**Light electric observation aircraft with its launch rail**

**Who and why**
- Survey offices, universities and forest managers order it from our catalogue. They need aerial pictures where there is no runway.
- Two people carry, set up and fly it.

**Flight and camera**
- One hour in the air on a 14.4 V pack, carrying 0.4 kg of camera and mount.
- Leaves the rail at least 10% above stalling speed at full payload.
- Camera module: body 30 x 30 x 24 mm, two ears with holes 37 mm apart. It looks down and rolls at least 25° each way.
- Lands on short grass. Anything a normal landing displaces goes back without tools.

**Carrying and handling**
- No packed piece longer than 1.6 m.
- Aircraft and launcher together at most 13 kg.
- No hand force above 150 N.
- The person who fires it stands at least 2.5 m away.
- It must be impossible to fire the launcher without an aircraft on it.
- The controls can be checked with the propeller dead, without opening the aircraft.

**Environment**
- Dry weather, strong sun, blown sand. It stands on grass, earth or sand.

**Volume and money**
- 100 sets a year.
- List price about €9,000; parts and labour at most €3,500.
- Tooling for the whole set at most €20,000.

**Who makes it**
- Our own workshop for light airframes and machined fittings.
- We cannot lay up glass or carbon laminate.
- Three people assemble, so no work that needs hours of hand finishing on each aircraft.

## Design

**What the launch has to deliver**

1. **Speed.** I estimate 5.1 kg for the aircraft and 5.46 kg with full payload. The wing has 0.57 m². At a lift coefficient of 1.18 it stalls at √(2 × 5.46 × 9.81 / (1.225 × 0.57 × 1.18)) = 11.4 m/s. I aim for 13.7 m/s, which is ½ × 5.46 × 13.7² = 512 J in the aircraft. Carriage and band take about 110 J more, and friction its share.

2. **Energy source: a latex band in the rail.** Its pull falls from 2,000 to 760 N over 515 mm, which gives 1,380 N × 0.515 m = 710 J. An air cylinder would need the same mean force, so a 47 mm bore at 8 bar. It would be gentler at the start, but needs a pressure vessel and an air supply in the field. The price aim decides for the band.

3. **The price of a short run.** The start is 2,000 N / (5.1 + 1.1 kg) = 320 m/s², or 33 g. This load sizes the belly and the wing roots.

**Getting 33 g into a light airframe**

4. **Belly.** Two 5 mm steel cross pins sit in two 3 mm aluminium keels between the wing frames. A nylon skid shrouds them for landing.

5. **Wings that come off.** A one-piece wing of 2.6 m breaks the 1.6 m limit, so each half slides onto a 20 x 2 mm tube of aluminium 7075. In a 5 g pull-up each half lifts 134 N at 0.47 m from its root: 63 N m over 464 mm³ is 136 MPa, against a yield of about 480.

6. **Wing lag.** At launch each wing drags back with an estimated 175 N m. Root pins 187 mm apart turn that into about 930 N. A tube through the fuselage ties the front pins together, and a 6 mm plywood frame stands between the rear ones. A cone-pointed screw in a groove of each front pin draws the wing home.

7. **Skins.** Laminate is ruled out, and injection moulds for metre-long skins would exceed the tooling budget. Film over ribs needs no tools, but leaves the launch load to the wood and takes hours of covering. I choose vacuum-formed ASA, 1.15 mm on the wing and 1.2 mm on the fuselage, over plywood and spruce. Webs keep the skin behind the main spar to 45 mm panels, which buckle at 3.6 × 2,200 MPa × (1.15/45)² = 5 MPa. The launch is estimated at 1.7 MPa. Above each aileron servo there is no room for a whole web, and across the open 80 mm the skin would buckle at 1.6 MPa. So a strip of the outer web, 2 x 6 mm, runs on above the servo and halves that width.

**Leaving the rail cleanly**

8. **Cradle.** The rail rises 16°. For loading, the aircraft lies 11° nose down to the rail with its boom on a strut. For the shot the strut folds and the cradle is raised 8° and pinned. The wing then runs at −3°, near its angle of no lift, and does not pull on the carriage.

9. **Stopping the carriage.** Two 70 J foam buffers have to take its 110 J and another 760 N × 0.028 m = 21 J from the band. 131 of 140 J is too close for estimates, so they must be larger.

10. **Recoil.** 2,000 N × cos 16° = 1,920 N goes through two lines to screw anchors ahead. A third line behind keeps them taut.

**Cocking 2,000 N by hand**

11. **Winch.** The carriage is let back to the hook with the band slack; then the winch stretches the band. A 2:1 tackle moves its end 32 mm a turn on average. At full pull the rope lies in the drum's second layer, about 11.5 mm from the axis. A 125 mm crank then needs 1,000 × 11.5 / 125 = 92 N, and an estimated 108 N with friction. A screw brake with ratchet holds the load whenever the crank is released.

12. **Latch.** A 6 mm hook of 450 HB steel catches a needle roller. Its catch face lets the load hold it shut, and about 115 N opens it. Safety pin and hook each have a 5 m cord: a place 2.5 m clear of the wing tip lies 1.3 + 2.5 = 3.8 m from the rail, and 3 m would not reach it.

13. **No empty shot.** A sprung lever on the carriage blocks the hook until the aircraft's skid pushes it aside.

**Landing on a belly with a propeller in front**

14. **Folding blades.** A fixed blade would reach 163 mm below the hull's seam, and the skid only 92 mm. So 12 x 8 inch blades fold back on 3 mm pins. One stopped pointing down still reaches 93 mm, so the motor must stop them level or the skid must be deeper.

15. **Lower fin.** It hangs below the skid, so it snaps onto a bead and the ground knocks it off.

**Torque at each axis**

- Propeller: even all 150 W of cruise power at 6,000 rpm is 0.24 N m; the motor gives 0.4 rated and 0.6 peak, directly. Full throttle at 9,000 rpm asks about 0.24 × 1.5² = 0.54, so for the climb only.
- Control surfaces at 30 m/s, with a hinge coefficient of 0.2: aileron 0.13, elevator 0.09, rudder 0.01 N m.
- Camera: 0.4 kg, 10 mm off its axis, asks 0.04 N m.
- One servo type, 0.36 N m rated and 1.08 peak, serves all five axes through 1:1 links or directly. A single type also suits the price.

**Power and wiring**

- A 14.4 V, 15 Ah pack holds 216 Wh: 1.4 hours at an estimated 150 W for the whole aircraft.
- An arming plug in the right side cuts only the motor. The pack's own plug cuts everything.
- Boards and radios ride on a sled that slides out through the nose. Antenna and camera leads end in two unlike sockets under the cover. Wing leads end in keyed plugs at the roots.

**Making 100 sets a year**

- Fuselage and wing skins: ASA sheet, formed and routed. The hull has 5% draft.
- Frames, ribs, spars: laser-cut plywood and spruce with tabs and halved joints, so they locate themselves.
- Tail, tips, root collars, feet: printed PA12, which needs no tools for their curves.
- Rail and ailerons: sawn from extruded profiles, with one die each.
- Rail ends, winch housing, pivots: milled aluminium. Carriage and cradle: laser-cut 4 mm plate.
- Hook, ratchet and pawl: laser-cut wear steel. Pulleys, drum, studs: turned.
- Bought: motor, controller, pack, servos, radios, blades, band, needle bearings, buffers, anchors, lines.

**Order of assembly**

1. Rail and tripod; band and carriage go in from the ends; then the end blocks, winch, stands, latch and strut.
2. Frames, trays, keels, tail servos and pushrods as one skeleton, bonded into the lower shell.
3. Skid, cross pins and drive; leads; then the upper shell.
4. Tail cone. The horns are clamped through an opening underneath, which the tail shoe closes.
5. Wings: wood into the lower skin, upper skin, tip, then aileron. The dry hinge rod then slides in, and a screw behind its end keeps it there.
6. Sled, battery, cover, propeller.

In service, wing servos come out with their doors, the camera through its window and the sled through the nose.

**Check against the brief**

- One hour with 0.4 kg: met by calculation, 1.4 h; cruise power to be tested.
- 10% above stall: met by estimate, 13.7 against 11.4 m/s, or 20%; to be tested.
- Camera: fit and roll are met, with 30° each way. With the full 0.4 kg, the launch pushes about 120 N along the roll servo's shaft; to be tested.
- Longest piece 1.6 m: met; the fuselage with its spinner is 1.45 m.
- 13 kg: the budget is 10 kg, but my estimate by pieces is 11.4 kg without full payload and 11.8 with it. Within the limit by under a tenth, so not shown until weighed. Two people carry 5.9 kg each; setting up has to be tried.
- 150 N: 108 N at the crank and 115 N at the latch are estimates; to be tested.
- 2.5 m away: met, 5 m cords. A place at the side, out of the recoil's way, is missed as long as the hook's cord has no pulley.
- No shot without an aircraft: met by the interlock.
- Propeller dead from outside: met by the arming plug.
- Landing on grass: to be tested. The lower fin has to be found and snapped back on, without tools.
- Sand: brake and winch are covered, but the rail's slot and side holes and the air inlet under the nose are open. To be tested.
- Sun: not met yet. 20 K of warming adds an estimated 2.8 MPa to the skins. With the launch's 1.7 that makes 4.5, which leaves little before the 45 mm panels buckle at 5. At 24 K nothing is left, and strong sun can exceed that, so the panels need closer webs or a thicker skin. Without the strips above the aileron servos, the skin there would buckle from warmth alone. A hot wing should be shaded before launch. Before release, the load test must be made on a hot wing, to show whether the panels hold. How fast sun ages the latex band is also open, to be tested.
- €3,500 and €20,000: not costed, which must be done before release. The band, formed skins, single servo type and absence of injection moulds serve them.
- No hours of hand finishing: not shown; gluing, trimming and painting have to be timed on a first set.

Other weak spots:
- Above each aileron servo only a strip of the web holds the skin. I estimate it twice as stiff as it must be, but the wing needs a load test to show it.
- With the light camera the aircraft balances near the rear limit. This must be measured, and ballast fixed in the nose if it lies behind.
- The propeller's pitch speed is only 30 m/s, so top speed is lower still.
- Anchor grip depends on the ground. If an anchor slips, the recoil throws the launcher backwards, toward whoever pulls the hook's cord. Before release, a pulley must turn the hook's cord, so that the firer stands to the side, 2.5 m clear of the wing tip, with nobody behind. On the rail it would draw the launcher sideways with about 115 N, while the set's 112 N of weight grip with some 0.5 × 112 = 56 N. What holds the pulley instead, in grass, earth and sand, has still to be worked out. Both front anchors together must also be shown to hold 2 × 1,920 = 3,840 N in grass, earth and sand, since a sudden load can pull twice as hard.

The model doesn't yet have the pulley for the hook's cord, the larger buffers, the closer webs or thicker skin, or anything that keeps a stopped blade off the ground.

design.py (build123d, millimetres) builds the pieces and their assembly, and ends with product, the parts list, where each made piece names the folder of its shop programs. Its other words: bodies: what moves as one, the first standing still; joins: how the copies of a body hold; joints: a tree, each at 0 in the pose drawn; stops: copies that meet at the end of a range; loops: pins that close a linkage; couples: gears, screws, belts and cables; followers: pushed along until they touch; springs: their two ends; cables: drawn only; order: each copy with the way it comes from, and how far; show: about six seconds of the product at work; in_place: wound, tied or threaded where it sits; yearly: how many are made in a year; spec: the ratings, loads, sizes and flows of such a product; drives: what moves each axis; tools: tool points with their payload; balances: it walks, flies, swims or balances. Part 1 of 5:

FILE: design.py
"""Light electric fixed-wing observation aircraft on its launch rail."""

import math
from bisect import bisect
from functools import cache

from build123d import *


# ---- Aircraft: x aft from the nose, y to the right wing, z up from the seam of the shells
pitch, nose_height = 5, 470
hull = [(20, 13, -24, 4), (45, 27, -40, 11), (80, 42, -55, 21), (130, 57, -66, 36), (220, 71, -76, 53), (320, 77, -77, 65),
        (420, 77, -71, 66), (520, 71, -64, 56), (620, 61, -60, 40), (720, 51, -56, 31), (850, 41, -47, 29), (1000, 33, -34, 28),
        (1200, 26, -22, 25), (1412, 22, -21, 22)]  # x, half width, keel, crown
fullness = {1: 2.2, -1: 2.5}  # of the upper and the lower half
hull_draft = 0.05
shell, skin = 1.2, 1.15
bond, crown_bond, seam = 0.2, 0.2, 0.08  # glue gap inside formed skins, more of it under the wings' crowns, and how far their edges are trimmed short
nose_x, canopy_x, cone_x, cap_x, tail_x = 20, 232, 1210, 1412, 1443
ply, tab, tab_play = 3, 16, 0.2  # plywood, and the tabs that lock it

# Frames by their front face, and the trays between them by their underside
firewall_x, stop_x, front_x, rear_x, servo_frame_x, former_xs = 52, 127, 400, 565, 690, (870, 1050, 1180)
firewall_rim = 14
battery_tray_z, deck_z, servo_tray_z = -45, 6, -33
battery_tabs, deck_tabs, servo_tabs = (-22, 22), (-35, 35), (-33, 33)
sled_span, sled_w, sled_z, sled_screw_x = (217, 545), 66, 13, 224  # boards and radios slide out through the nose
saddle_y, saddle_tabs = 48, (-13, 13)
sill_span, sill_y = (135, 229), 45.5
magnet_spots, hatch_dowel = ((160, 52.5), (218, 58)), (189, 55)
thumb_notch = (193, -2.5, 10)  # in both edges of the canopy: x, z, d
battery_size, battery_x = (76, 86, 65), 178  # 4S3P pack of 21700 cells
strap_size, chock_w, pad_size = (20, 1), 50, (50, 36, 10)
esc_size, esc_z = (12, 66, 30), -25
xt60_size, xt60_nose, xt60_cups = (16, 8, 16), 8, 4.5  # AMASS XT60: a half, how far the halves overlap, and the solder cups
arming_x, arming_z, arming_hole, arming_mount = 330, -22, 19, (34, 26, 12)  # in the right side of the pod, well behind the propeller
motor_plug_zs = (-5.5, 3)  # on the battery stop: to the motor controller, and from the power board
power_size, controller_size, board_inset, board_t = (94, 48), (64, 48), 4, 1.6
power_x, controller_x, damper_h, damper_thread = 289, 374, 10, 4
xt60_pitch, power_ports = 7.2, {"pack": (-37, 0), "motor": (-19, 0), "rails": (12, 3.75)}
controller_ports = {"rails": (-27, 0), "throttle": (-17.5, 19), "camera": (-6.5, 19), "right wing": (11.5, 19), "left wing": (-14, -19), "tail": (12, -19),
                    "receiver": (27, 7.5), "modem": (27, -7.5)}
gnss_x, modem_x = 436, 512
antenna_x, antenna_stub, antenna_hole, whip_size, whip_rake = 645, 8.2, 8.5, (1.8, 31), 17.5
# Antenna and camera stay in the airframe, so their leads run forward to two unlike sockets in the canopy frame; the modem's leads ride on the sled and are unplugged there
coax_at, coax_hole, video_at, video_hole, coax_pass = (40, 32), 6.5, (-39, 30), 8.2, (43, 31, 10)  # y, z; in the front frame: y, z, d
stringer_size, stringer_spans = (7, 6), ((canopy_x, front_x + ply), (rear_x, former_xs[-1] + ply + 6))  # behind the seam, wherever no collar covers it
strut_frame_x, strut_frame_t, strut_frame_zs = 611, 6, (-15, 9)  # between the wings' rear pins

# Belly openings: centre x, length, width, height of the seat
camera_bay, service_bay = (315, 100, 56, -73), (630, 80, 48, -55.5)
bay_rim, bay_depth, bay_corner, bay_screw_inset = 8, 7, 6, 5
window_t, hatch_t = 2, 1.5
air_inlet, hatch_vents, driver_hole = (38, 16, 18), (5, 10, (4, 28)), 6  # under the nose: x, length, width; outlets: count, pitch, size
camera_x, camera_z, camera_size, camera_ear, camera_roll = 296, -44, (30, 30, 24), (6, 18.5, 2), 30  # ear: x, y, thickness
cheek = 5  # of the camera's cradle

# Two keels between the wing frames lead the launch from the cross pins into the belly
keel_y, keel_t, keel_tab, keel_tab_zs, keel_lug = 19, 3, 12, (-55, -46), 14
launch_pin, launch_pin_hole = (5, 50), 5.1  # d, length
launch_pins = ((front_x + ply + keel_lug / 2, -81), (rear_x - keel_lug / 2, -72))
skid_span, skid_below, skid_walls = (368, 588), 4, (1.6, 2.5)  # it stands that far below the lugs; sides, sole

# Drive, along the shaft from the motor's mounting face forward
thrust_z, prop_clock = -11, 35
motor_d, motor_length, motor_pcd, shaft_d = 35, 48, 25, 5  # 3548 outrunner: four M3 on 25
housing_flange, housing_end = (32, 3), 30
nose_bearing = (5, 11, 5)  # 685
hub_bore, collet_flange, shaft_end = 8, (14, 5), 40  # collet adapter for a 5 mm shaft
hub_size, hub_start, blade_pin_z, blade_pin_r = (48, 14, 11), 36, 5, 20
hub_slot = (8.2, 11, 9.3)  # 8 mm blade root: width, inner end, depth
blade_root_r, blade_fold, prop_radius = 4.2, 62, 152  # folding 12 x 8 propeller
spinner_size = (18, 9)

# Wing: y from the root, z from the chord
wing_y, wing_z, panel = 85, -8, 1085
wing_plan = [(0, 406, 678), (panel, 400, 586)]  # y, leading edge, trailing edge
tip_plan = [(panel, 400, 586, 0), (1108, 401, 585, 0.5), (1128, 418, 585, 3.5), (1150, 468, 587, 10), (1175, 518, 591, 18),
            (1200, 562, 598, 27), (1215, 586, 604, 32)]  # and rise
thickness, camber, trailing = 0.12, 0.028, 1.4
tip_spigot = 12
joiner_x, joiner_z, joiner_d, sleeve_d, sleeve_bore, sleeve_hole = 478, -1, 20, 22, 20.1, 22.5
sleeve_length = 160
spar_x, spar_t, spar_notch = 493, 5, 4
root_t, rib_ys = 6, (150, 300, 445, 650, 870)
web_t, trailing_strip = 2, (14, 4)  # strip: from and to, ahead of the trailing edge
WEBS = {"front": ((531, root_t), (526, rib_ys[2] + ply + 5)), "middle": ((576, root_t), (556, rib_ys[2] + ply + 5)), "outer": ((539.3, rib_ys[2] + ply + 0.2), (518, panel - tip_spigot - 3))}
# At launch each wing lags with 175 N m: the tie through the fuselage takes 930 N at the front pin, and the strut frame as much behind it
front_pin, tie_size, tie_hole, pin_head = (428, 4, 14), (22, 6), 22.5, (16, 2)  # x, z, length in the tie; d, wall
rear_pin, collar_gap = (615, 4.5, 16, 24), 0.8  # x, z, length in the collar, length
# A cone-pointed screw in the tie bears on the flank of a groove all round the pin and draws the wing home, however either was turned when it was glued, and 0.5 either way along the span
lock_y, lock_screw, lock_bite, pin_groove, tie_bore = 80, (5, 8, 0.5), 1.4, (2, 2), (10.2, 16)  # screw: d, length, d of its point; groove: depth, floor; reamed: d, depth
nose_rod = (4, 2 + skin + bond, 3.5)  # behind the seam of the leading edge: d, how far back at the root and at the tip
plug_x, plug_z, plug_size, plug_hole = 545, 3, (22, 8), 16  # MPX 6-pin
lead_hole, pitot_x, pitot_hole, pitot_lead_y = 10, 440, 6, 200
collar_margin, collar_tail = 6, 690
aileron_y, aileron_chord, aileron_r, aileron_z, aileron_length = 515, 45, 6.7, 3.4, 569
shroud = {1: 4, -1: 7.5}  # how far ahead of the hinge the upper and the lower skin end
rear_spar_at, aileron_gap, aileron_pin_hole, aileron_bore = -10, 0.4, 3.1, 3.2
# The hinge rod is dry. It goes in last from under the tip and butts on the servo rib; a screw behind its end keeps it in, and a recess lets pliers draw it out
hinge_rod, hinge_notch, hinge_tenon, rod_recess = (3, 670), (4.4, 6), 4, (8, 22, 1.7)  # rod: d, length; notch: width, end; recess: width, length, roof
door_size, door_at, door_t, door_screws = (60, 58), (-54, -15), 1, (52, 51)  # from the hinge's inner end
door_opening, aileron_servo_at = (door_size[0] + 1.4, door_size[1] + 1.4, 4.7), -62

# Thin servo 10 x 30 x 35.5 and its wire linkage
servo_size, servo_axis, servo_lugs, servo_lug_z, servo_gap = (30, 10, 31), 7, (-9.5, 25.5), -13, 3
arm, arm_t, arm_screw_r = 14, 2, 9
wire_d, wire_bend, wire_lift, wire_leg, wire_entry, wire_hole = 2, 3, 5.2, 8, 5.5, 2.03
elevator_servo, elevator_link_y, rudder_link_z = (630, -25), -7, -7
pushrod_d, pushrod_guide, rod_end = 6, 7.6, (36, 16, 10)  # threaded end: length, thread, how far it is screwed in

# Tail: station, leading edge, trailing edge, thickness
tail_z, elevator_x, rudder_x, tail_edge, tail_wall, tail_gap = 4, 1325, 1370, 1.2, 0.9, 0.5
tailplane_plan = [(42, 1265, 1383, 10), (340, 1251, 1340, 6)]
elevator_end, tail_spar_x, tail_spar = 300, 1290, (5, 280)
fin_plan = [(14, 1202, 1407, 9), (131, 1344, 1401, 6)]
rudder_span, fin_band, fin_blend = (24, 104), (106, 113), [(19, 9), (25, 2.6), (28, 0.9), (32, -0.2)]  # blend into the boom: z, added thickness
keel_plan = [(-14, 1210, 1404, 9, 1370), (-83, 1339, 1398, 7, 1376), (-139, 1367, 1394, 5, 1382)]  # and where the taper starts
tongue, fin_screw = (1298, 1358, 4.8, 37), (1337, 30)  # of the upper fin
# The shoe under the tail cone is the hatch to both horns, and carries the lower fin on a bead. The fin snaps on with 90 N, and a landing knocks it off with 5 N at its tip,
# four times what the air puts on it; the bead is then the tail's skid
tail_bay, tail_opening, shoe_screw_at = (1342, 96, 30, -16.5), (76, 27), (43, 10, -18.2)  # bay: centre x, length, width, seat; screws: x, y, z of the head
fin_bead, fin_neck = (1334, 40, 5.2, -25), (60, 4.4, 7)  # bead: centre x, length, d, z; neck: length, width, depth of the fin's slot past the bead
tail_collar, tail_seam = (1236, 1394, 22), (1260, 1388, 14, 1.5, 0.3)  # front, back, height; and the seam round the tailplane's root, with its width and depth
hex_af, journal_d, coupler_length, post_span = 3, 7, 136, (-6.5, 53)
hex_play, journal_length, journal_play = 0.1, 9.5, 0.08
horn_hub, horn_jaw, horn_screw_at = (-6, 5, 8, 6), (hex_af + 0.04, 2.4), (-3, 3)  # hub: from, to, width, height; jaw: width, end
cone_spigot, cap_screw_z = 18, 16

# ---- Launcher: x down the rail from its front end, z up from its underside
rail_slope, rail_height, rail_start, rail_length = 16, 381, 20, 1030  # the profile starts behind the front block
rail_half = [(25, 0), (25, 17), (16, 17), (16, 39), (25, 39), (25, 42), (4, 42), (4, 38)]
rail_void = [(14, 2), (14, 6), (23, 6), (23, 14.5), (14, 14.5), (14, 35), (5, 35), (4, 36)]
rail_w, rail_top, rail_floor, rail_roof, rail_screw_y = 50, 42, 6, 35, 18
port_d, port_z, port_xs = 16, 26.5, range(42, rail_length - 20, 60)
front_block, rear_block, block_slot = (56, 84, 44.5), (32, rail_w, rail_top), (11, 30, 52)  # slot: width, height, depth
front_pulley, rear_pulley, pulley_size, pulley_pitch_r, axle_d = (-17, 28), (rail_length + 15, 8.5), (28, 10.4, 3.4, 2.2), 12, 10  # d, width, depth and width of its bevels
buffer_y, buffer_size, buffer_bore = 26.5, (25, 45), (28, 51)  # sunk into the front block: 140 J over 28 mm, for the carriage's 110
plunger_size, rear_anchor = (27.6, 6), (rail_length + 22, 33)
fish_xs, fish_t, anchor_at, anchor_hole, block_screw_at = (8, 38), 4, (23, 33), 6.5, (10.5, 38.3)
carriage_x, plate_y, plate_t = 365, 25.5, 4
striker_x, striker_size, striker_screw_xs = 335, (58, 8, 14), (372, 386)
roller_xs, roller_z, roller_size, stud_size = (406, 600), 28, (21.4, 8.5), (8, 9)
bar_d, bar_spots = 10, ((378, 48), (598, 54), (440, 50), (500, 49))
catch_roller, spacer_d = (17, 12), 18  # needle roller on the second bar, between two spacers

# The cradle rests with the aircraft's tail on the strut. For the shot its nose is raised and pinned, so that the wing leaves at its angle of no lift,
# and belly and propeller pass high over the front block. Any more would bring the lower fin down to the latch.
cradle_pivot, cradle_tilt, cradle_stop, cradle_tie, cradle_lock = (690, 108), 8, (640, 98), (558, 52), (540, 51)
cradle_y, cradle_stud, cradle_pin = 21.3, (10, 5), (6, 60)

# The carriage stands where the aircraft is put on, with the band slack. It is let back to the latch, and the winch then stretches the band.
# Its pull falls from 2000 to 760 N over the run: 710 J, which after losses give 14.1 m/s against a stall at 11, and 13.7 against 11.4 with the payload
run_back, stroke, band_pull = 200, striker_x - rail_start, 2000

# Two screw anchors, 3.4 m ahead and 1.5 m apart, take the 1920 N of recoil at the front eyes; in sand they are buried crosswise, 400 deep. A line with a tensioner from the rear
# block's eye to a stake draws all three taut and takes the rebound. They are drawn stowed on the rail's right side, with lines and pull cords on the stake
stake_size, stake_head, stake_at, rack_xs, rack_w = (14, 380), (22, 6), (50, 18), (52, 248), 12
anchor_size, anchor_head, anchor_flight, anchor_spots = (18, 450), (34, 14), (45, 3, 60, 6), ((93, 0), (139, -12))  # flight: d, thickness, pitch, turns
line_hank, cord_hank, tension_hank = (32, 85), (32, 35), (30, 55)  # d, length

# A lever on the catch bar reaches over a pin in the hook, until the aircraft's skid pushes it away: the empty carriage can be neither latched nor fired
interlock_t, interlock_y, interlock_pin = 4, 15.85, ((3, 15), 5, 22)  # pin: from the catch bar, d, length
feeler, feeler_root, interlock_eye = (130, 131, 4), (-9, 27), (6, 31)  # feeler: length, angle from the rail, radius of its nose
interlock_spring = (6, 0.6, 36, 22)  # d, wire, coils, free length
pivot_block, pivot_at, lock_at, pivot_screws, lever_t = (45, 28, 27), (25, 12), (-17, 9), ((16, 38), 8.5), 6
latch_x = bar_spots[1][0] + run_back + spacer_d / 2 + pivot_at[0] + 0.1
latch_spring, spring_at, spring_seat = (6, 0.8, 10, 26), (15, -11, 12), 6.4  # d, wire, coils, free length; x, foot, head
guide_xs, guide_eye, guide_t = (955, 975), (20, 73), 4  # fixed eye of the lanyard
latch_open, strut_x, strut_top_x, saddle_length, saddle_d = 22, 890, 1178, 46, 15
strut_tubes, strut_starts, strut_bolt_at, strut_collar_at, strut_collar_d = ((12, 0.8), (10, 1)), (30, 170), 42, 215, 18  # tubes: d, wall
band_size, band_z, band_cocked, band_eye = (180, 27, 32), 18.5, (42, 1000), (10, 8)  # latex band, slack; eye: length, width
band_ends = (band_cocked[0] + run_back, band_cocked[0] + run_back + band_size[0] + 2 * band_eye[0])
slider_size, slider_pin_at, band_pin = (30, 27, 32), 9, (6, 26)
# The winch's rope runs round a sheave in the rear slider and ends in the rear block, so it carries half the pull. Fully cocked, the slider butts on that block
tackle_y, sheave_at, sheave_size, sheave_pin, rope_d = 8.5, 19, (20, 7.5, 1, 1), (8, 18), 2.5
winch_at, winch_screw_x, crank_r, winch_lead = (640, -16), 599, 125, 32  # lead: the slider's mean travel a turn
crank_y, crank_t, crank_grip, crank_clock = 60, 6, (22, 80), 165  # clear of the carriage and under the wing
# Load brake: the crank's hub screws along the drum and clamps a ratchet wheel between two washers. Turned back, it lets the drum follow only as far as it is turned
drum_d, drum_bush, brake_y, brake_d, brake_seat, brake_thread = 16, (20, 6, 24, 2), 26, 32, 14, (12, 1.75, 14)  # bush: d, length, flange; thread: d, pitch, length
brake_flange, brake_washer, brake_play, crank_hub = 3, 1.5, 0.7, (18, 14)  # hub: d, across flats
ratchet_size, ratchet_t, pawl_at, pawl_bite = (22, 19, 12), 4, (-32, 8), 211  # tip and root radius, teeth; the pawl's pivot and the angle of its tip, from the drum
pawl_stud, pawl_spring, pawl_spring_at, case_screw_x, case_wall = (8, 12), (4, 0.4, 10, 18), (-44, -30, -6), 589, 1.5  # spring: d, wire, coils, free length; foot, head, z
cover_screws, cover_t = ((618, -8), (618, -22)), 1.5
cover_side = [(552, -0.5), (575, -24), (662, -44), (666, -0.5)]
head_x, head_plate_t, head_plate_d, head_screw_xs, bowl_screws = 340, 6, 138, (290, 450), ((-36, 6), 36)
head_base, head_profile = 248, [(0, 0), (14, 0), (32, 15.1), (46, 18), (62, 34), (66, 42), (66, 56)]
bowl_recess = (12, 8)  # in the front of the bowl: d, depth
bowl_pockets = ((-14, 62, 58, 6), (-31, 30, 56, 20), (-15, 28, 96, 9))  # under the head plate: x, length, width, depth
head_windows = ((-4, 78, 46), (73, 58, 40))  # under the rail: x, length, width
leg_splay, leg_turn, leg_mouth_r, spot_face, leg_tubes, leg_lengths = 41, -14, 22.5, 0.8, ((16, 0.8), (14, 1)), (160, 215)
leg_plug, leg_stud, collar_size, foot_z, foot_ds = (13, 4, 25), 8, (22, 18), 9, (36, 21, 23)  # plug: stud, flange, spigot; feet: front, rear, tail
leg_step, leg_hole, leg_steps = 10, 4.2, (-8, 3)  # the screw of each collar stands in one of a row of holes
rear_apex, rear_splay, rear_turn, rear_rod, rear_wall, socket_span = (790, 0, 128), 52, 121, 12, 3, (14, 34)
rear_head_screws, shoe_t, shoe_seat, shoe_margin, rope_way = (803, 895), 14, 10, 8, (-10, 14, 7)  # rope way: sides, depth
post_end, spreader_at, spreader_step, spreader_size = 72, 95, 7, (10, 2)
stay_at, stay_end, stay_past, stay_lug, stay_shoe_screws = 165, (967, -8, -25), 8, 8, (952, 988)
tail_leg_top, tail_leg_splay, tail_leg_tube, end_shoe_screws = (1038, 0, -18), 29, (14, 1), (1008, 1055)

# Pulleys and rollers run on drawn cup needle bearings HK1010 and HK0808, on hard axles ground to h6
PULLEY_BEARING_BORE = 10  # shaft diameter, inside the needles
PULLEY_BEARING_OD = 14  # outside diameter, once pressed in
PULLEY_BEARING_L = 10  # width
PULLEY_BEARING_NEEDLE = 1.5  # needle diameter
PULLEY_BEARING_N = 18  # needles
PULLEY_BEARING_WALL = 0.5  # cup wall
ROLLER_BEARING_BORE = 8  # shaft diameter, inside the needles
ROLLER_BEARING_OD = 12  # outside diameter, once pressed in
ROLLER_BEARING_L = 8  # width
ROLLER_BEARING_NEEDLE = 1.5  # needle diameter
ROLLER_BEARING_N = 15  # needles
ROLLER_BEARING_WALL = 0.5  # cup wall

press, axle_press = 0.02, 0.03  # by which a hole is reamed under its steel pin, and under a ground axle or a drawn cup

SIDES = (-1, 1)  # left, right
LOW = (Align.CENTER, Align.CENTER, Align.MIN)
HIGH = (Align.CENTER, Align.CENTER, Align.MAX)


# ---- Geometry helpers
def sin(degrees):
    return math.sin(math.radians(degrees))


def cos(degrees):
    return math.cos(math.radians(degrees))


def seat(origin, z_dir, x_dir=None):
    """The place whose z axis points along z_dir."""
    return Plane(origin=origin, x_dir=x_dir, z_dir=z_dir).location


def upright(y=0, x=0, z=0):
    """The place of a flat piece that is drawn as x and z."""
    return seat((x, y, z), (0, -1, 0), (1, 0, 0))


def spot(place, x=0, y=0, z=0):
    return (place * Pos(x, y, z)).position


def way(place, x=0, y=0, z=0):
    return spot(place, x, y, z) - spot(place)


def sided(place, side, flat=False):
    """A right-hand place on that side. A flat piece is turned over; any other is symmetric about its own XZ."""
    o, x, z = (Vector(v.X, side * v.Y, v.Z) for v in (spot(place), way(place, x=1), way(place, z=1)))
    return seat(o, z * (side if flat else 1), x)


def block(x0, x1, y0, y1, z0, z1):
    return Solid.make_box(abs(x1 - x0), abs(y1 - y0), abs(z1 - z0), Plane((min(x0, x1), min(y0, y1), min(z0, z1))))


def rod(start, along, d, length):
    return Solid.make_cylinder(d / 2, length, Plane(start, z_dir=along))


def blend(rows, at):
    """The sizes at that station, on curves through the rows that never overshoot them."""
    rates = [[(v - u) / (b[0] - a[0]) for u, v in zip(a, b)] for a, b in zip(rows, rows[1:])]
    slopes = [rates[0], *([2 * p * q / (p + q) if p * q > 0 else 0 for p, q in zip(a, b)] for a, b in zip(rates, rates[1:])), rates[-1]]
    k = min(max(bisect([r[0] for r in rows], at) - 1, 0), len(rows) - 2)
    h = rows[k + 1][0] - rows[k][0]
    t = min(max((at - rows[k][0]) / h, 0), 1)
    past = at - rows[k][0] - t * h
    return [(1 + 2 * t) * (1 - t) ** 2 * a + t * (1 - t) ** 2 * h * p + t * t * (3 - 2 * t) * b + t * t * (t - 1) * h * q + past * (p if past < 0 else q)
            for a, b, p, q in zip(rows[k], rows[k + 1], slopes[k], slopes[k + 1])][1:]


def steps(start, end, count, power=1.0):
    return [start + (end - start) * (k / count) ** power for k in range(count + 1)]


def curve(points):
    return Edge.make_spline([Vector(p) for p in points], parameters=list(range(len(points))))


def closed(edge, *corners):
    """A curve, closed from its end by straight lines through the corners."""
    return Wire([edge, *Wire.make_polygon([edge @ 1, *corners, edge @ 0], close=False).edges()])


def arch(x, side, wall=0.0, scaled=1.0):
    """Points over the upper or lower half of the hull at x, that far inside its surface."""
    sizes = [abs(v) - wall * math.hypot(1, (b - a) / 2) for v, a, b in zip(blend(hull, x), blend(hull, x - 1), blend(hull, x + 1))]
    half, high, power = sizes[0] * scaled, sizes[2 if side > 0 else 1] * scaled, 2 / fullness[side]
    rises = [(sin(t) ** power if 0 < t < 180 else 0, math.copysign(abs(cos(t)) ** power, cos(t))) for t in steps(0, 180, 16)]
    return [Vector(x, (half - hull_draft * high * rise) * out, side * high * rise) for rise, out in rises]


@cache
def half_hull(side, wall=0.0):
    """Pod and boom above or below the seam, with a skirt that runs on past the seam."""
    wires = []
    for x in steps(nose_x - 3 - wall, cone_x + 6 + wall, 48, 1.3):
        points = arch(x, side, wall)
        first, last = (Vector(x, 1.004 * p.Y + math.copysign(hull_draft * points[1].Z, p.Y), -points[1].Z) for p in (points[0], points[-1]))
        wires.append(closed(curve([first, *points, last]), *(p + Vector(0, math.copysign(0.2, p.Y), -2 * side) for p in (last, first))))
    return Solid.make_loft(wires)


def ring(x, wall=0.0, scaled=1.0):
    return Wire([curve(arch(x, 1, wall, scaled)), curve(arch(x, -1, wall, scaled)[::-1])])


@cache
def hull_part(x0, x1, wall=0.0):
    return Solid.make_loft([ring(x, wall) for x in steps(x0, x1, 8)])


def eased(z, crown):
    """A height inside a skin, with the wider glue gap under its crown."""
    return z - crown_bond * max(0, z / crown) ** 4


def frame_face(x, t=ply):
    """The room inside the shells at a frame, as y and z."""
    narrow = min((x, x + t), key=lambda at: sum(map(abs, blend(hull, at))))
    return Face(Wire([curve([(p.Y, p.Z) for p in arch(narrow, side, shell + bond)[::side]]) for side in (1, -1)]))


def foil_height(s, chord, side):
    half = 5 * thickness * (0.2969 * s ** 0.5 - 0.126 * s - 0.3516 * s ** 2 + 0.2843 * s ** 3 - 0.1036 * s ** 4)  # NACA four-digit
    mean = camber * ((0.8 * s - s * s) / 0.16 if s < 0.4 else (0.2 + 0.8 * s - s * s) / 0.36)
    return chord * (mean + side * half) + side * trailing * s


def foil(front, back, side, wall=0.0, end=1.0):
    """Points (x, z) over one side of the wing section, that far inside it, from the nose to that share of the chord."""
    chord = back - front
    on = lambda s: Vector(front + chord * s, foil_height(s, chord, side))
    points = [(front + wall, 0)]
    for s in steps(0, end, 18, 2)[1:]:
        along = (on(s + 0.001) - on(s - 0.001)).normalized()
        points.append((on(s).X + side * along.Y * wall - wall * s ** 40, on(s).Y - side * along.X * wall))
    return points


def wing_inside(x, y, side):
    """Height of the glue line inside a wing skin."""
    front, back = blend(wing_plan, y)
    return foil_height((x - front) / (back - front), back - front, side) - side * (skin + bond)


def half_wing(side, wall=0.0, skirt=0.0, past=0.0):
    """The wing above or below its chord; a skirt runs on past the chord."""
    wires = []
    for y in (-past, panel + past):
        points = [(x, y, z) for x, z in foil(*blend(wing_plan, y), side, wall)]
        back = points[-1][0]
        hem = [(back + 0.2, y, -side * skirt), (points[0][0] - 0.2, y, -side * skirt)] if skirt else [(back, y, 0)]
        wires.append(closed(Edge.make_spline([Vector(p) for p in points]), *hem))
    return Solid.make_loft(wires, ruled=True)


def foil_wire(front, back, lay, wall=0.0, end=1.0):
    """A whole wing section; lay places its points."""
    upper, lower = (curve([lay(x, z) for x, z in foil(front, back, side, wall, end)]) for side in (1, -1))
    return Wire([upper, Edge.make_line(upper @ 1, lower @ 1), lower])


def rib_face(front, back, lay, end):
    """The room inside the wing's skins."""
    crown = foil_height(0.3, back - front, 1) - skin
    return Face(foil_wire(front + 0.5, back, lambda x, z: lay(x, eased(z, crown) + (bond / 4 if z > 0 else 0)), skin + bond, end))


def slab(lay, front, knee, back, t, edge=tail_edge):
    """A tail section: a long round nose, parallel up to the knee, then a wedge."""
    nose = 0.75 * (knee - front)
    points = [lay(front + nose * (1 - cos(a)), t / 2 * sin(a)) for a in steps(-90, 90, 12)]
    wedge = [lay(back, edge / 2), lay(back, -edge / 2)] if back > knee else []
    return closed(curve(points), lay(knee, t / 2), *wedge, lay(knee, -t / 2))


def flap(lay, hinge, back, t):
    """A control surface's section: a half round about its hinge, then a wedge."""
    return closed(Edge.make_three_point_arc(lay(hinge, -t / 2), lay(hinge - t / 2, 0), lay(hinge, t / 2)), lay(back, tail_edge / 2), lay(back, -tail_edge / 2))


def across_y(y, z=0):
    return lambda x, t: Vector(x, y, z + t)


def across_z(z):
    return lambda x, t: Vector(x, t, z)


def whole(half):
    """A section's outline from its right half."""
    return [*half, *((-y, z) for y, z in reversed(half))]


# ---- Places in the aircraft
AIR = Pos(0, 0, nose_height) * Rot(0, pitch, 0)
MOTOR = seat((firewall_x + ply, 0, thrust_z), (-1, 0, 0), (0, -1, 0))
HUB = MOTOR * Rot(0, 0, prop_clock) * Pos(0, 0, hub_start)
BLADES = [HUB * Rot(0, 0, turn) * Pos(blade_pin_r, 0, blade_pin_z) for turn in (0, 180)]
WING = Pos(0, wing_y, wing_z)
sweep_back = math.degrees(math.atan2(wing_plan[0][2] - wing_plan[1][2], panel))
hinge_x = blend(wing_plan, aileron_y)[1] - aileron_chord
HINGE = Pos(hinge_x, aileron_y, aileron_z) * Rot(0, 0, sweep_back)  # in the wing: x aft, y outward along the aileron's hinge
frame_ends = [Vector(u, wing_inside(*tuple(spot(HINGE, u, door_at[1]))[:2], -1) - aileron_z) for u in (door_at[0] - 30, door_at[0] + 30)]
door_tilt = math.degrees(math.atan2((frame_ends[1] - frame_ends[0]).Y, (frame_ends[1] - frame_ends[0]).X))
DOOR = HINGE * Pos(*door_at, (frame_ends[0].Y + frame_ends[1].Y) / 2) * Rot(0, -door_tilt, 0)  # the door's inner face
door_servo = (aileron_servo_at - door_at[0], -door_at[1], servo_size[1] / 2)
camera_arm_x = camera_x + camera_size[0] / 2 + 0.5 + cheek + arm_t

# Servo cases, with z along the output and the arm's underside at the origin
AILERON_SERVO = WING * DOOR * seat(door_servo, (0, 1, 0), (1, 0, 0))
ELEVATOR_SERVO = seat((elevator_servo[0], elevator_link_y, elevator_servo[1]), (0, 1, 0), (1, 0, 0))
RUDDER_SERVO = seat((rear_x + ply + servo_size[1] / 2, 0, rudder_link_z), (0, 0, 1), (0, -1, 0))  # a long driver reaches its screws from the nose, under the deck
CAMERA_SERVO = seat((camera_arm_x, 0, camera_z), (-1, 0, 0), (0, 1, 0))

# Horns, with z along the hinge and x toward the link
AILERON_HORN = WING * HINGE * seat((0, 0, 0), (0, 1, 0), (0, 0, -1))
ELEVATOR_HORN = seat((elevator_x, elevator_link_y, tail_z), (0, 1, 0), (0, 0, -1))
RUDDER_HORN = seat((rudder_x, 0, rudder_link_z), (0, 0, 1), (0, 1, 0))


def linkage(servo, horn):
    """Places of the servo's arm and of the link, and the link's length: arm and horn are parallel."""
    reach = spot(horn) - spot(servo)
    lever = seat(spot(servo), way(horn, z=1), way(horn, x=1))
    return lever, seat(spot(lever, arm), way(horn, z=1), reach), reach.length


AILERON_ARM, AILERON_LINK, aileron_link = linkage(AILERON_SERVO, AILERON_HORN)
ELEVATOR_ARM, ELEVATOR_LINK, elevator_link = linkage(ELEVATOR_SERVO, ELEVATOR_HORN)
RUDDER_ARM, RUDDER_LINK, rudder_link = linkage(RUDDER_SERVO, RUDDER_HORN)
CAMERA_ARM = seat(spot(CAMERA_SERVO), (-1, 0, 0), (0, 0, 1))

# ---- Places in the launcher
RAIL = Pos(0, 0, rail_height) * Rot(0, rail_slope, 0)
cradle_pins = [spot(RAIL.inverse() * AIR, x, 0, z) for x, z in launch_pins]
SEATS = [Pos(pin) * Rot(0, -cradle_tilt, 0) for pin in cradle_pins]  # x lies along the rail once the cradle is raised
pivot_z = rail_top + pivot_at[1]
strut_top = spot(RAIL.inverse() * AIR, strut_top_x, 0, blend(hull, strut_top_x)[1] - 8)
strut_reach = strut_top - Vector(strut_x, 0, pivot_z)
strut_angle = math.degrees(math.atan2(strut_reach.Z, strut_reach.X))
STRUT = seat((strut_x, 0, pivot_z), strut_reach, (sin(strut_angle), 0, -cos(strut_angle)))
COVER = seat((cover_side[1][0], 0, cover_side[1][1]), (cover_side[1][1] - cover_side[2][1], 0, cover_side[2][0] - cover_side[1][0]),
             (cover_side[2][0] - cover_side[1][0], 0, cover_side[2][1] - cover_side[1][1]))
HEAD = Pos(spot(RAIL, head_x, 0, -head_plate_t).X, 0, head_base)
HEAD_TOP = HEAD.inverse() * RAIL * Pos(head_x, 0, -head_plate_t)
leg_mouth_z = ((leg_mouth_r - head_profile[1][0]) * sin(leg_splay) + spot_face) / cos(leg_splay)
leg_length = (head_base + leg_mouth_z - foot_z) / cos(leg_splay)


def leg_place(top, turn, splay):
    """z runs down the leg, x is level and across it."""
    return seat(top, (sin(splay) * cos(turn), sin(splay) * sin(turn), -cos(splay)), (-sin(turn), cos(turn), 0))


def foot_place(leg):
    down = way(leg, z=1)
    at = spot(leg) + down * ((foot_z - spot(leg).Z) / down.Z)
    return seat((at.X, at.Y, 0), (0, 0, 1), (down.X, down.Y, 0))


LEGS = [leg_place(spot(HEAD, leg_mouth_r * cos(a), leg_mouth_r * sin(a), leg_mouth_z), a, leg_splay) for a in (leg_turn, leg_turn + 120, leg_turn + 240)]
REAR_LEGS = [leg_place(rear_apex, side * rear_turn, rear_splay) for side in SIDES]
POST = seat(rear_apex, (0, 0, -1), (1, 0, 0))
TAIL_LEG = leg_place(spot(RAIL, *tail_leg_top), 0, tail_leg_splay)
rear_leg_length = (rear_apex[2] - foot_z) / cos(rear_splay)
tail_leg_length = (spot(TAIL_LEG).Z - foot_z) / cos(tail_leg_splay)
post_holes = [(spreader_at * cos(rear_splay) + side * spreader_step, way(leg, x=-side)) for side, leg in zip(SIDES, REAR_LEGS)]  # depth, direction
spreader_length = math.hypot(spreader_at * sin(rear_splay), spreader_step)
SPREADERS = [seat(spot(POST, z=depth) + out * rear_rod / 2, out, spot(leg, z=spreader_at) - spot(POST, z=depth)) for leg, (depth, out) in zip(REAR_LEGS, post_holes)]
stay_bolt = Vector(0, 0, 0)
for _ in range(6):  # the stay lies beside the right leg, and its bolts stand square to both
    stay_run = spot(RAIL, *stay_end) - spot(REAR_LEGS[1], z=stay_at) - stay_bolt * rear_rod
    stay_bolt = way(REAR_LEGS[1], z=1).cross(stay_run).normalized()
STAY = seat(spot(RAIL, *stay_end) - stay_run, stay_run, stay_bolt)


def tilted(point, angle):
    """A point (x, z) of the carriage, turned about the cradle's pivot."""
    at = spot(Pos(cradle_pivot[0], 0, cradle_pivot[1]) * Rot(0, angle, 0), point[0] - cradle_pivot[0], 0, point[1] - cradle_pivot[1])
    return at.X, at.Z


def polar(r, angle):
    return Vector(r * cos(angle), r * sin(angle))


skid_sole = [(x + more, z - keel_lug / 2 - skid_below) for (x, z), more in zip(launch_pins, (12, 8))]  # the ends of its flat
catch_bar = Vector(bar_spots[1])
sole_ends = [Vector(p.X, p.Z) - catch_bar for p in (spot(RAIL.inverse() * AIR, x, 0, z) for x, z in skid_sole)]
sole_run = (sole_ends[1] - sole_ends[0]).normalized()
interlock_swing = math.degrees(math.atan2(sole_run.Y, sole_run.X) + math.acos((sole_run.cross(sole_ends[0]).Z - feeler[2]) / feeler[0])) + 90 - feeler[1]  # under the skid
INTERLOCK = RAIL * upright(interlock_y, *bar_spots[1]) * Rot(0, 0, interlock_swing)
interlock_hooks = [spot(INTERLOCK, *interlock_eye), spot(RAIL, cradle_stop[0], interlock_y, cradle_stop[1])]


# ---- Fuselage
def hull_shell(side, x0, x1):
    space = block(x0, x1, -100, 100, side * seam, side * 100)
    return (half_hull(side) & space) - half_hull(side, shell)


def make_canopy():
    with BuildPart() as canopy:
        add(hull_shell(1, nose_x, canopy_x - 0.4))
        with BuildSketch(Plane.XZ), Locations(thumb_notch[:2]):
            Circle(thumb_notch[2] / 2)
        extrude(amount=100, both=True, mode=Mode.SUBTRACT)
    return canopy.part


cross_holes = [(joiner_x, joiner_z, sleeve_hole), (front_pin[0], wing_z + front_pin[1], tie_hole), (plug_x, wing_z + plug_z, plug_hole)]  # under the collars
motor_screws = [(motor_pcd / 2 * cos(a), motor_pcd / 2 * sin(a)) for a in range(45, 360, 90)]
nose_holes = [(y, thrust_z + z) for y, z in motor_screws if z < 0]  # let air in, and a key to the motor's lower screws


def make_upper_shell():
    with BuildPart() as upper:
        add(hull_shell(1, canopy_x, cone_x))  # the tail cone is a piece of its own
        with BuildSketch(Plane.XZ):
            for x, z, d in cross_holes:
                with Locations((x, z)):
                    Circle(d / 2)
        extrude(amount=100, both=True, mode=Mode.SUBTRACT)
        with BuildSketch(), Locations((antenna_x, 0)):
            Circle(antenna_hole / 2)
        extrude(amount=100, mode=Mode.SUBTRACT)
    return upper.part


def belly_openings():
    """Centre x and y, length, width and corner radius of each."""
    return [*((x, 0, length, width, bay_corner) for x, length, width, _ in (camera_bay, service_bay)), (air_inlet[0], 0, *air_inlet[1:], 4),
            *((x, side * keel_y, keel_lug + 4, keel_t + 2, 2.2) for x, _ in launch_pins for side in SIDES)]


def make_lower_shell():
    with BuildPart() as lower:
        add(hull_shell(-1, nose_x, cone_x))
        with BuildSketch(Plane.XZ):
            for x, z, d in cross_holes:
                with Locations((x, z)):
                    Circle(d / 2)
        extrude(amount=100, both=True, mode=Mode.SUBTRACT)
        add([rod((0, y, z), (1, 0, 0), driver_hole, firewall_x) for y, z in nose_holes], mode=Mode.SUBTRACT)
        add(rod((arming_x, 0, arming_z), (0, 1, 0), arming_hole, 100), mode=Mode.SUBTRACT)
        with BuildSketch():  # camera bay, service hatch, air inlet and the keels' lugs
            for x, y, length, width, corner in belly_openings():
                with Locations((x, y)):
                    RectangleRounded(length, width, corner)
        extrude(amount=-100, mode=Mode.SUBTRACT)
    return lower.part


def tray_slots(tabs, z):
    return [(y, z + ply / 2, tab + tab_play, ply + tab_play) for y in tabs]


def pushrod_guides(x):
    """Where both pushrods run through a frame, midway in their sway."""
    drop = spot(ELEVATOR_LINK).Z + (x + ply / 2 - spot(ELEVATOR_LINK).X) * way(ELEVATOR_LINK, x=1).Z
    return [(elevator_link_y + wire_lift, drop + 0.4, pushrod_guide), (arm - 0.6, rudder_link_z + wire_lift, pushrod_guide)]


def stringer_y(x):
    """The stringer's outer edge."""
    half, keel, crown = blend(hull, x)
    rise = stringer_size[1] / 2
    return (half - shell - bond - hull_draft * rise) * (1 - (rise / min(-keel, crown)) ** fullness[1]) ** (1 / fullness[1])


def halving_y(x):
    """Where the notches of a frame and a stringer meet."""
    return stringer_y(x) - stringer_size[0] / 2


def frame(x, windows=(), slots=(), holes=(), top=None, t=ply, band=None):
    """A plywood frame. Windows: y, z, width, height, radius; slots: the same without radius; holes: y, z, d."""
    with BuildPart() as part:
        with BuildSketch():
            add(frame_face(x, t))
            if band:
                with Locations((0, sum(band) / 2)):
                    Rectangle(200, band[1] - band[0], mode=Mode.INTERSECT)
            with Locations([(side * (halving_y(x) + 10), 0) for side in SIDES]):  # for the stringers
                Rectangle(20, stringer_size[1] + tab_play, mode=Mode.SUBTRACT)
            if top is not None:  # it stands clear of the canopy
                with Locations((0, -ply)):
                    Rectangle(200, 100, align=(Align.CENTER, Align.MIN), mode=Mode.SUBTRACT)
                with Locations((0, -2 * ply)):
                    RectangleRounded(top[0], top[1] + 2 * ply, ply, align=(Align.CENTER, Align.MIN))
            for y, z, width, height, radius in windows:
                with Locations((y, z)):
                    RectangleRounded(width, height, radius, mode=Mode.SUBTRACT)
            for y, z, width, height in slots:
                with Locations((y, z)):
                    Rectangle(width, height, mode=Mode.SUBTRACT)
            for y, z, d in holes:
                with Locations((y, z)):
                    Circle(d / 2, mode=Mode.SUBTRACT)
        extrude(amount=t)
    return part.part


saddle_slots = [(side * saddle_y, z, ply + tab_play, tab + tab_play) for side in SIDES for z in saddle_tabs]
sled_window = (0, sled_z + 17, 56, 34, 10)
sled_slots = [(0, sled_z + ply / 2, sled_w + 2 * tab_play, ply + 2 * tab_play), (0, sled_z - 1.5, 48, 4)]  # the lower one passes its screw heads


def keel_slots(k):
    return [(side * keel_y, keel_tab_zs[k], keel_t + tab_play, keel_tab + tab_play) for side in SIDES]


def make_firewall():
    vents = [(21.5 * cos(a), thrust_z + 21.5 * sin(a)) for a in (185, 225, 270, 315, 355)]
    with BuildPart() as firewall:  # as y and z; the motor lifts out through its slot
        with BuildSketch():
            add(frame_face(firewall_x))
            with Locations((0, -ply)):
                Rectangle(100, 50, align=(Align.CENTER, Align.MIN), mode=Mode.SUBTRACT)
            with Locations((0, thrust_z)):
                Circle(motor_d / 2)
                Circle(5, mode=Mode.SUBTRACT)
                Rectangle(shaft_d + 1, motor_d, align=(Align.CENTER, Align.MIN), mode=Mode.SUBTRACT)
                with Locations(*motor_screws):
                    Circle(1.7, mode=Mode.SUBTRACT)
            with Locations(*vents):
                Circle(3.5, mode=Mode.SUBTRACT)
        extrude(amount=ply)
    return firewall.part


def make_firewall_rim():
    start, end = firewall_x + ply, firewall_x + firewall_rim
    with BuildPart() as rim:  # bonds the firewall into the lower shell
        add(hull_part(start, end, shell + bond))
        add([hull_part(start - 1, end + 1, shell + bond + 5), hull_part(start + 3, end + 2, shell + bond + 3.4), block(0, end + 1, -50, 50, -ply, 50)], mode=Mode.SUBTRACT)
    return rim.part


def make_battery_stop():
    return frame(stop_x, top=(40, 10), windows=[(side * 43, -17, 12, 19, 3) for side in SIDES], slots=tray_slots(battery_tabs, battery_tray_z), holes=[(0, -55, 10)])


def make_canopy_frame():
    return frame(canopy_x, [sled_window, (0, -17, 112, 34, 12), (0, -58, 56, 16, 7)],
                 tray_slots(battery_tabs, battery_tray_z) + tray_slots(deck_tabs, deck_z) + sled_slots, [(*coax_at, coax_hole), (*video_at, video_hole)])


def make_front_frame():
    flats = [(side * (stringer_y(front_x) + 1), 0, 4.4, 36) for side in SIDES]  # where the formed shells are thickest
    return frame(front_x, [sled_window, (0, -21, 80, 42, 12)], tray_slots(deck_tabs, deck_z) + sled_slots + saddle_slots + keel_slots(0) + flats,
                 [*((side * 61, -14, plug_hole) for side in SIDES), coax_pass])


def make_rear_frame():
    lugs = [(p.Y, p.Z, 2.4) for p in (spot(RUDDER_SERVO, x, 0, servo_lug_z) for x in servo_lugs)]
    return frame(rear_x, [(0, 6, 78, 36, 8)], tray_slots(servo_tabs, servo_tray_z) + saddle_slots + keel_slots(1), lugs)


def make_servo_frame():
    return frame(servo_frame_x, [(-16, -3, 42, 38, 12), (31, -6, 16, 28, 7)], tray_slots(servo_tabs, servo_tray_z), pushrod_guides(servo_frame_x))


def make_boom_former():
    return frame(former_xs[0], [(-9, 0, 30, 32, 12)], holes=pushrod_guides(former_xs[0]))


def make_tail_former():
    return frame(former_xs[1], [(-6, 3, 24, 26, 10)], holes=pushrod_guides(former_xs[1]))


def make_end_former():
    return frame(former_xs[2], [(-5, 5, 22, 22, 10)], holes=pushrod_guides(former_xs[2]))


def make_strut_frame():
    return frame(strut_frame_x, holes=pushrod_guides(strut_frame_x)[1:], t=strut_frame_t, band=strut_frame_zs)


def stringer(start, end):
    """It lies behind the seam, is halved into the frames and keeps the edges of both shells in line."""
    wide, high = stringer_size
    xs = steps(start, end, 12)
    outer, inner = (curve([(x, stringer_y(x) - inset) for x in xs]) for inset in (0, wide))
    with BuildPart() as part:
        with BuildSketch():
            add(Face(Wire([outer, Edge.make_line(outer @ 1, inner @ 1), inner, Edge.make_line(inner @ 0, outer @ 0)])))
            for x, t in [*((x, ply) for x in (canopy_x, front_x, rear_x, servo_frame_x, *former_xs)), (strut_frame_x, strut_frame_t)]:
                with Locations((x + t / 2, halving_y(x))):
                    Rectangle(t + tab_play, 2 * wide, align=(Align.CENTER, Align.MAX), mode=Mode.SUBTRACT)
        extrude(amount=high / 2, both=True)
    return part.part


def make_pod_stringer():
    return stringer(*stringer_spans[0])


def make_boom_stringer():
    return stringer(*stringer_spans[1])

def tray(start, end, width, tabs, windows=(), holes=()):
    """A plywood tray between the frames at start and end, with two tabs through each."""
    middle, length = (start + ply + end) / 2, end - start - ply
    with BuildPart() as part:
        with BuildSketch():
            with Locations((middle, 0)):
                Rectangle(length, width)
            with Locations([(middle, y) for y in tabs]):
                Rectangle(length + 2 * ply, tab)
            for x, y, long, wide, radius in windows:
                with Locations((x, y)):
                    RectangleRounded(long, wide, radius, mode=Mode.SUBTRACT)
            for x, y, d in holes:
                with Locations((x, y)):
                    Circle(d / 2, mode=Mode.SUBTRACT)
        extrude(amount=ply)
    return part.part


def board_spots(size, x=0):
    return [(x + u * (size[0] / 2 - board_inset), v * (size[1] / 2 - board_inset)) for u in SIDES for v in SIDES]


power_spots, controller_spots = board_spots(power_size, power_x), board_spots(controller_size, controller_x)


def make_battery_tray():
    return tray(stop_x, canopy_x, 84, battery_tabs, [(battery_x, 0, 56, 44, 10)])


def make_rear_chock():
    start, floor, top = battery_x + battery_size[0] / 2 + 0.2, battery_tray_z + ply, deck_z + ply
    with BuildPart() as chock:  # takes the pack's weight at launch, and the sled's screw
        add(block(start, canopy_x, -chock_w / 2, chock_w / 2, floor, top))
        with BuildSketch(Plane.YZ.offset(start)), Locations((0, (floor + top) / 2)):
            RectangleRounded(chock_w - 2 * ply, top - floor - 2 * ply, 6)
        extrude(amount=canopy_x - start, mode=Mode.SUBTRACT)
        with Locations((sled_screw_x, 0, sled_z)):
            Cylinder(3.5, sled_z - deck_z, align=HIGH)
            Hole(0.85, sled_z - deck_z + 1)
    return chock.part


def make_battery_pad():
    with BuildPart() as pad:
        with BuildSketch():
            RectangleRounded(*pad_size[:2], 4)
        extrude(amount=pad_size[2])
    return pad.part


def make_deck():
    return tray(canopy_x, front_x, 96, deck_tabs, [((canopy_x + ply + front_x) / 2 + side * 40, 0, 62, 56, 10) for side in SIDES])


def make_avionics_sled():
    start, end = sled_span
    with BuildPart() as sled:  # its shoulders stop on the canopy frame
        with BuildSketch():
            with Locations((start, 0)):
                RectangleRounded(end - start, sled_w, 8, align=(Align.MIN, Align.CENTER))
                Rectangle(canopy_x - start, sled_w + 14, align=(Align.MIN, Align.CENTER))
            for x, long, wide in ((power_x, 92, 32), (controller_x, 44, 28), (gnss_x, 24, 18), (modem_x, 24, 18)):
                with Locations((x, 0)):
                    RectangleRounded(long, wide, 5, mode=Mode.SUBTRACT)
            with Locations((power_x + power_ports["rails"][0], 0)):  # clears the pins of the long socket
                RectangleRounded(8, 40, 2, mode=Mode.SUBTRACT)
            with Locations(*power_spots, *controller_spots):
                Circle(1.7, mode=Mode.SUBTRACT)
            with Locations((sled_screw_x, 0)):
                Circle(1.2, mode=Mode.SUBTRACT)
        extrude(amount=ply)
    return sled.part


def make_servo_tray():
    lugs = [(p.X, p.Y, 2.4) for p in (spot(ELEVATOR_SERVO, x, 0, servo_lug_z) for x in servo_lugs)]
    windows = [(rear_x + ply, 0, 36, 48, 3), (rear_x + ply + 6, -26, 12, 6, 1), (servo_frame_x - 35, elevator_link_y + 2.5, 80, 20, 3), (635, 22, 80, 26, 10)]
    return tray(rear_x, servo_frame_x, 88, servo_tabs, windows, lugs)


def make_joiner_saddle():
    return tray(front_x, rear_x, 46, saddle_tabs, [(434, -2, 44, 28, 10), (528, 0, 52, 26, 10)], [(joiner_x, joiner_z, sleeve_d + 0.2)])


def make_hatch_sill():
    edge = [(x, arch(x, 1, shell + bond)[0].Y - hull_draft * ply) for x in steps(*sill_span, 6)]
    with BuildPart() as sill:  # a ledge on each side of the canopy's seam, with two magnets and a dowel
        with BuildSketch():
            add(Face(closed(curve(edge[::-1]), (sill_span[0], sill_y), (sill_span[1], sill_y))))
            with Locations(*magnet_spots):
                Circle(3.05, mode=Mode.SUBTRACT)
            with Locations(hatch_dowel):
                Circle(1.6, mode=Mode.SUBTRACT)
        extrude(amount=ply / 2, both=True)
    return sill.part


def bay_screws(bay):
    x, length, width, _ = bay
    return [(x + u * (length / 2 - bay_screw_inset), v * (width / 2 - bay_screw_inset)) for u in SIDES for v in SIDES]


def bay_frame(bay):
    """A frame inside a belly opening, with a flat seat for its lid."""
    x, length, width, z = bay
    with BuildPart() as part:
        with BuildSketch(Plane.XY.offset(z + bay_depth)), Locations((x, 0)):
            RectangleRounded(length + 2 * bay_rim, width + 2 * bay_rim, bay_corner + bay_rim)
        extrude(amount=-2 * bay_depth)
        add(hull_part(x - length, x + length, shell + bond), mode=Mode.INTERSECT)
        with BuildSketch(Plane.XY.offset(z)), Locations((x, 0)):
            RectangleRounded(length + 0.4, width + 0.4, bay_corner)
        extrude(amount=-bay_depth, mode=Mode.SUBTRACT)
        with BuildSketch(Plane.XY.offset(z)), Locations((x, 0)):
            RectangleRounded(length - 1, width - 1, bay_corner)
        extrude(amount=bay_depth)
        with BuildSketch(Plane.XY.offset(z)):
            with Locations((x, 0)):
                RectangleRounded(length - 24, width - 12, bay_corner)
            with Locations(*bay_screws(bay)):
                Circle(0.85)
        extrude(amount=2 * bay_depth, both=True, mode=Mode.SUBTRACT)
    return part.part


def bay_lid(bay, t):
    with BuildPart() as part:
        with BuildSketch():
            with Locations((bay[0], 0)):
                RectangleRounded(bay[1] - 1.4, bay[2] - 1.4, bay_corner - 0.7)
            with Locations(*bay_screws(bay)):
                Circle(1.2, mode=Mode.SUBTRACT)
        extrude(amount=t)
    return part.part


def make_hatch_frame():
    with BuildPart() as part:
        add(bay_frame(service_bay))
        for x in servo_lugs:  # ways for the driver
            add(rod(spot(ELEVATOR_SERVO, x, 0, servo_lug_z), (0, 0, -1), driver_hole, 50), mode=Mode.SUBTRACT)
    return part.part


def make_service_hatch():
    count, step, size = hatch_vents
    with BuildPart() as hatch:
        add(bay_lid(service_bay, hatch_t))
        with BuildSketch(), Locations((service_bay[0], 0)), GridLocations(step, 0, count, 1):  # outlets for the cooling air
            SlotOverall(*size[::-1], rotation=90)
        extrude(amount=hatch_t, mode=Mode.SUBTRACT)
    return hatch.part


def make_camera_window():
    return bay_lid(camera_bay, window_t)


def make_camera_bay():
    top, shelf = camera_bay[3] + bay_depth, camera_z - servo_size[1] / 2
    post = camera_x - camera_size[0] / 2 - cheek - 1
    lugs = [spot(CAMERA_SERVO, x, 0, servo_lug_z) for x in servo_lugs]
    with BuildPart() as bay:
        add(bay_frame(camera_bay))
        add(block(post - 6, post, -7, 7, top - 1, camera_z + 7))  # bearing post
        add(rod((post, 0, camera_z), (-1, 0, 0), 5.4, 6), mode=Mode.SUBTRACT)
        add(block(lugs[0].X - 8, lugs[0].X + 16, -34, 34, top - 1, shelf))  # bridge under the servo
        add(block(lugs[0].X - 8, lugs[0].X + 16, -31, 31, top, shelf - ply), mode=Mode.SUBTRACT)
        add(block(lugs[0].X - 8, lugs[0].X + 16, -22, 22, top - 1, top), mode=Mode.SUBTRACT)
        for lug in lugs:
            add(rod((lug.X, lug.Y, shelf), (0, 0, -1), 2.4, ply), mode=Mode.SUBTRACT)
            add(rod((lug.X, lug.Y, top), (0, 0, -1), 8, 2 * bay_depth), mode=Mode.SUBTRACT)  # way for the driver
    return bay.part


def make_camera_cradle():
    inner, top = camera_size[0] / 2 + 0.5, camera_size[2] / 2
    with BuildPart() as cradle:  # about the roll axis
        add(block(-inner - cheek, inner + cheek, -11, 11, -7, top + ply))
        add(block(-inner, inner, -11, 11, -7, top), mode=Mode.SUBTRACT)
        add(rod((-inner - cheek, 0, 0), (-1, 0, 0), 5, 6))
        chamfer(cradle.edges().group_by(Axis.X)[0], 0.5)
        add(rod((inner + cheek, 0, arm_screw_r), (-1, 0, 0), 1.7, cheek), mode=Mode.SUBTRACT)
        for side in SIDES:  # jaws that take the servo's arm
            add(block(inner + cheek, inner + cheek + 1.5, side * 3.7, side * 6, 4, top + ply))
        with BuildSketch(Plane.XY.offset(top)), Locations((camera_ear[0], 0)):  # the camera is screwed on through the window
            SlotCenterToCenter(2 * camera_ear[1], 7, rotation=90)
        extrude(amount=ply + 2)
        with Locations([(camera_ear[0], side * camera_ear[1], top + ply + 2) for side in SIDES]):
            Hole(0.85, ply + 2)
    return cradle.part


def make_keel():
    start, end, side_face = front_x + ply, rear_x, Plane.XZ.offset(-keel_y - keel_t / 2)
    belly = [(x, curve(arch(x, -1, shell + bond)).intersect(side_face)[0].Z) for x in steps(start, end, 6)]
    with BuildPart() as keel:  # as x and z
        with BuildSketch():
            add(Face(closed(curve(belly), (end, keel_tab_zs[1] + 10), (start, keel_tab_zs[0] + 10))))
            with Locations((start, keel_tab_zs[0]), (end, keel_tab_zs[1])):
                Rectangle(2 * ply, keel_tab)
            with Locations(*launch_pins):
                Rectangle(keel_lug, 20, align=(Align.CENTER, Align.MIN))
                Circle(keel_lug / 2)
                Circle(launch_pin_hole / 2, mode=Mode.SUBTRACT)
        extrude(amount=keel_t / 2, both=True)
    return keel.part


def make_belly_skid():
    (start, end), (wall, sole), half = skid_span, skid_walls, keel_y + keel_t / 2
    fx, fz = launch_pins[0][0], skid_sole[0][1]
    rows = [(start, blend(hull, start)[1] + 1), (fx - 10, fz), *skid_sole, (end, blend(hull, end)[1] + 1)]
    sections = lambda side, floor, rows: [Wire.make_polygon([(x, y, z) for y, z in whole([(half - side - 3.5, low + floor), (half - side, low + floor + 3.5), (half - side, -40)])])
                                          for x, low in rows]
    with BuildPart() as skid:  # takes the landing, shrouds lugs and cross pins, and leads the keels into the cradle
        add(Solid.make_loft(sections(0, 0, rows), ruled=True))
        with BuildPart(mode=Mode.SUBTRACT):  # hollow, with a wall behind each lug
            add(Solid.make_loft(sections(wall, sole, rows), ruled=True))
            for x, _ in launch_pins:
                add([block(x - keel_lug / 2 - sole, x + keel_lug / 2 + sole, side * (keel_y - keel_t / 2 - sole), side * half, -100, 0) for side in SIDES], mode=Mode.SUBTRACT)
        add([rod((x, -half, z), (0, 1, 0), launch_pin[0] + 0.6, 2 * half) for x, z in launch_pins], mode=Mode.SUBTRACT)
        add(hull_part(start - 20, end + 20, -bond), mode=Mode.SUBTRACT)
        with BuildSketch(Plane.XZ.offset(keel_y - keel_t / 2 - tab_play)), Locations(*launch_pins):
            Rectangle(keel_lug + 2 * tab_play, 30, align=(Align.CENTER, Align.MIN))
            Circle(keel_lug / 2 + tab_play)
        pocket = extrude(amount=2 * keel_t, mode=Mode.SUBTRACT)
        add(pocket.mirror(Plane.XZ), mode=Mode.SUBTRACT)
    return skid.part


arming_y = blend(hull, arming_x)[0] - 3  # of the socket's mouth


def make_arming_mount():
    long, high, deep = arming_mount
    with BuildPart() as mount:
        with BuildSketch(Plane.XZ.offset(deep - arming_y)), Locations((arming_x, arming_z)):
            RectangleRounded(long, high, 8)
            Rectangle(xt60_size[0] + 0.3, xt60_size[1] + 0.3, mode=Mode.SUBTRACT)
        extrude(amount=-2 * deep)
        add(hull_part(arming_x - long, arming_x + long, shell + bond), mode=Mode.INTERSECT)
    return mount.part


WHIP = seat((antenna_x, 0, blend(hull, antenna_x)[2] - 0.5), (cos(whip_rake), 0, sin(whip_rake)))


def make_dorsal_blade():
    crown = blend(hull, antenna_x)[2]
    rows = [(crown - 8, antenna_x - 38, antenna_x + 22, 11), (crown + 13, antenna_x + 35, antenna_x + 42, 3)]
    with BuildPart() as blade:
        add(Solid.make_loft([slab(across_z(z), front, (front + 2 * back) / 3, back, t) for z, front, back, t in rows], ruled=True))
        add(hull_part(antenna_x - 80, antenna_x + 80, -1.5 * bond), mode=Mode.SUBTRACT)  # the shell's wall varies outward
        add(rod((antenna_x, 0, crown + 1), (0, 0, -1), antenna_stub, 8))
        add(rod((antenna_x, 0, crown - 8), (0, 0, 1), 3.5, 9), mode=Mode.SUBTRACT)  # takes the modem's antenna lead
        add(rod(spot(WHIP, z=-8), way(WHIP, z=1), whip_size[0] + 0.2, whip_size[1] + 8), mode=Mode.SUBTRACT)  # and its whip
    return blade.part


def collar_wire(y, margin):
    front, back = wing_plan[0][1:]
    upper, lower = (foil(front, back, side, -margin, 0.85)[::2] for side in (1, -1))
    tail = [(back - 10, margin + 3.5), (collar_tail, 0.8 * margin + 1.5), (collar_tail + margin, 0.5), (collar_tail, -0.8 * margin - 0.5), (back - 10, -margin - 2)]
    return Wire([Edge.make_spline([Vector(x, y, wing_z + z) for x, z in upper + tail + lower[:0:-1]], periodic=True)])


@cache
def make_right_collar():
    inward, face, (tie_x, tie_z, _), (pin_x, pin_z, *_) = (0, -1, 0), wing_y - collar_gap, front_pin, rear_pin
    sections = [collar_wire(44, collar_margin), collar_wire(face - 2, collar_margin), collar_wire(face, collar_margin - 1.5)]
    with BuildPart() as collar:
        add(Solid.make_loft(sections, ruled=True))
        with BuildPart(mode=Mode.SUBTRACT):  # hollow between its bosses
            add(Solid.make_loft([collar_wire(y, collar_margin - 1.9) for y in (40, face - 2.6)], ruled=True))
            for x, half in ((tie_x, 14), (joiner_x, 15), (plug_x, 14), (pin_x, 9)):
                add(block(x - half, x + half, 0, wing_y, -50, 50), mode=Mode.SUBTRACT)
        with Locations((pin_x, face, wing_z + pin_z)):  # the root bears on this pad, and its trailing edge stays free
            Box(18, 2 * collar_gap, 11)
        add(hull_part(360, 740, -bond), mode=Mode.SUBTRACT)
        for x, z, d in ((joiner_x, joiner_z, sleeve_d + 0.3), (tie_x, wing_z + tie_z, tie_size[0] + 0.3), (pin_x, wing_z + pin_z, 5.25)):
            add(rod((x, wing_y, z), inward, d, 50), mode=Mode.SUBTRACT)
        with Locations((plug_x, wing_y, wing_z + plug_z)):
            Box(plug_size[0] + 0.4, 80, plug_size[1] + 0.4, mode=Mode.SUBTRACT)
        add(rod((tie_x, lock_y, wing_z + tie_z), (0, 0, -1), lock_screw[0] + 1, 30), mode=Mode.SUBTRACT)  # for the wing lock
    return collar.part


def left(make):
    with BuildPart() as part:
        add(make().mirror(Plane.XZ))
    return part.part


def make_left_collar():
    return left(make_right_collar)


def tube(d, wall, start, end, holes=()):
    """A tube along z; holes: z, direction, d."""
    with BuildPart() as part:
        with BuildSketch(Plane.XY.offset(start)):
            Circle(d / 2)
            if wall:
                Circle(d / 2 - wall, mode=Mode.SUBTRACT)
        extrude(amount=end - start)
        for z, along, size in holes:
            add(rod(Vector(0, 0, z) - Vector(along) * d, along, size, 2 * d), mode=Mode.SUBTRACT)
    return part.part


joiner_half, joiner_wall = wing_y + sleeve_length - ply - 0.5, 2
sleeve_half, sleeve_wall = wing_y - 0.5, (sleeve_d - sleeve_bore) / 2


def make_joiner():
    return tube(joiner_d, joiner_wall, -joiner_half, joiner_half)


tie_half, tie_waist = wing_y - 0.1, (14, 68)  # d, half length
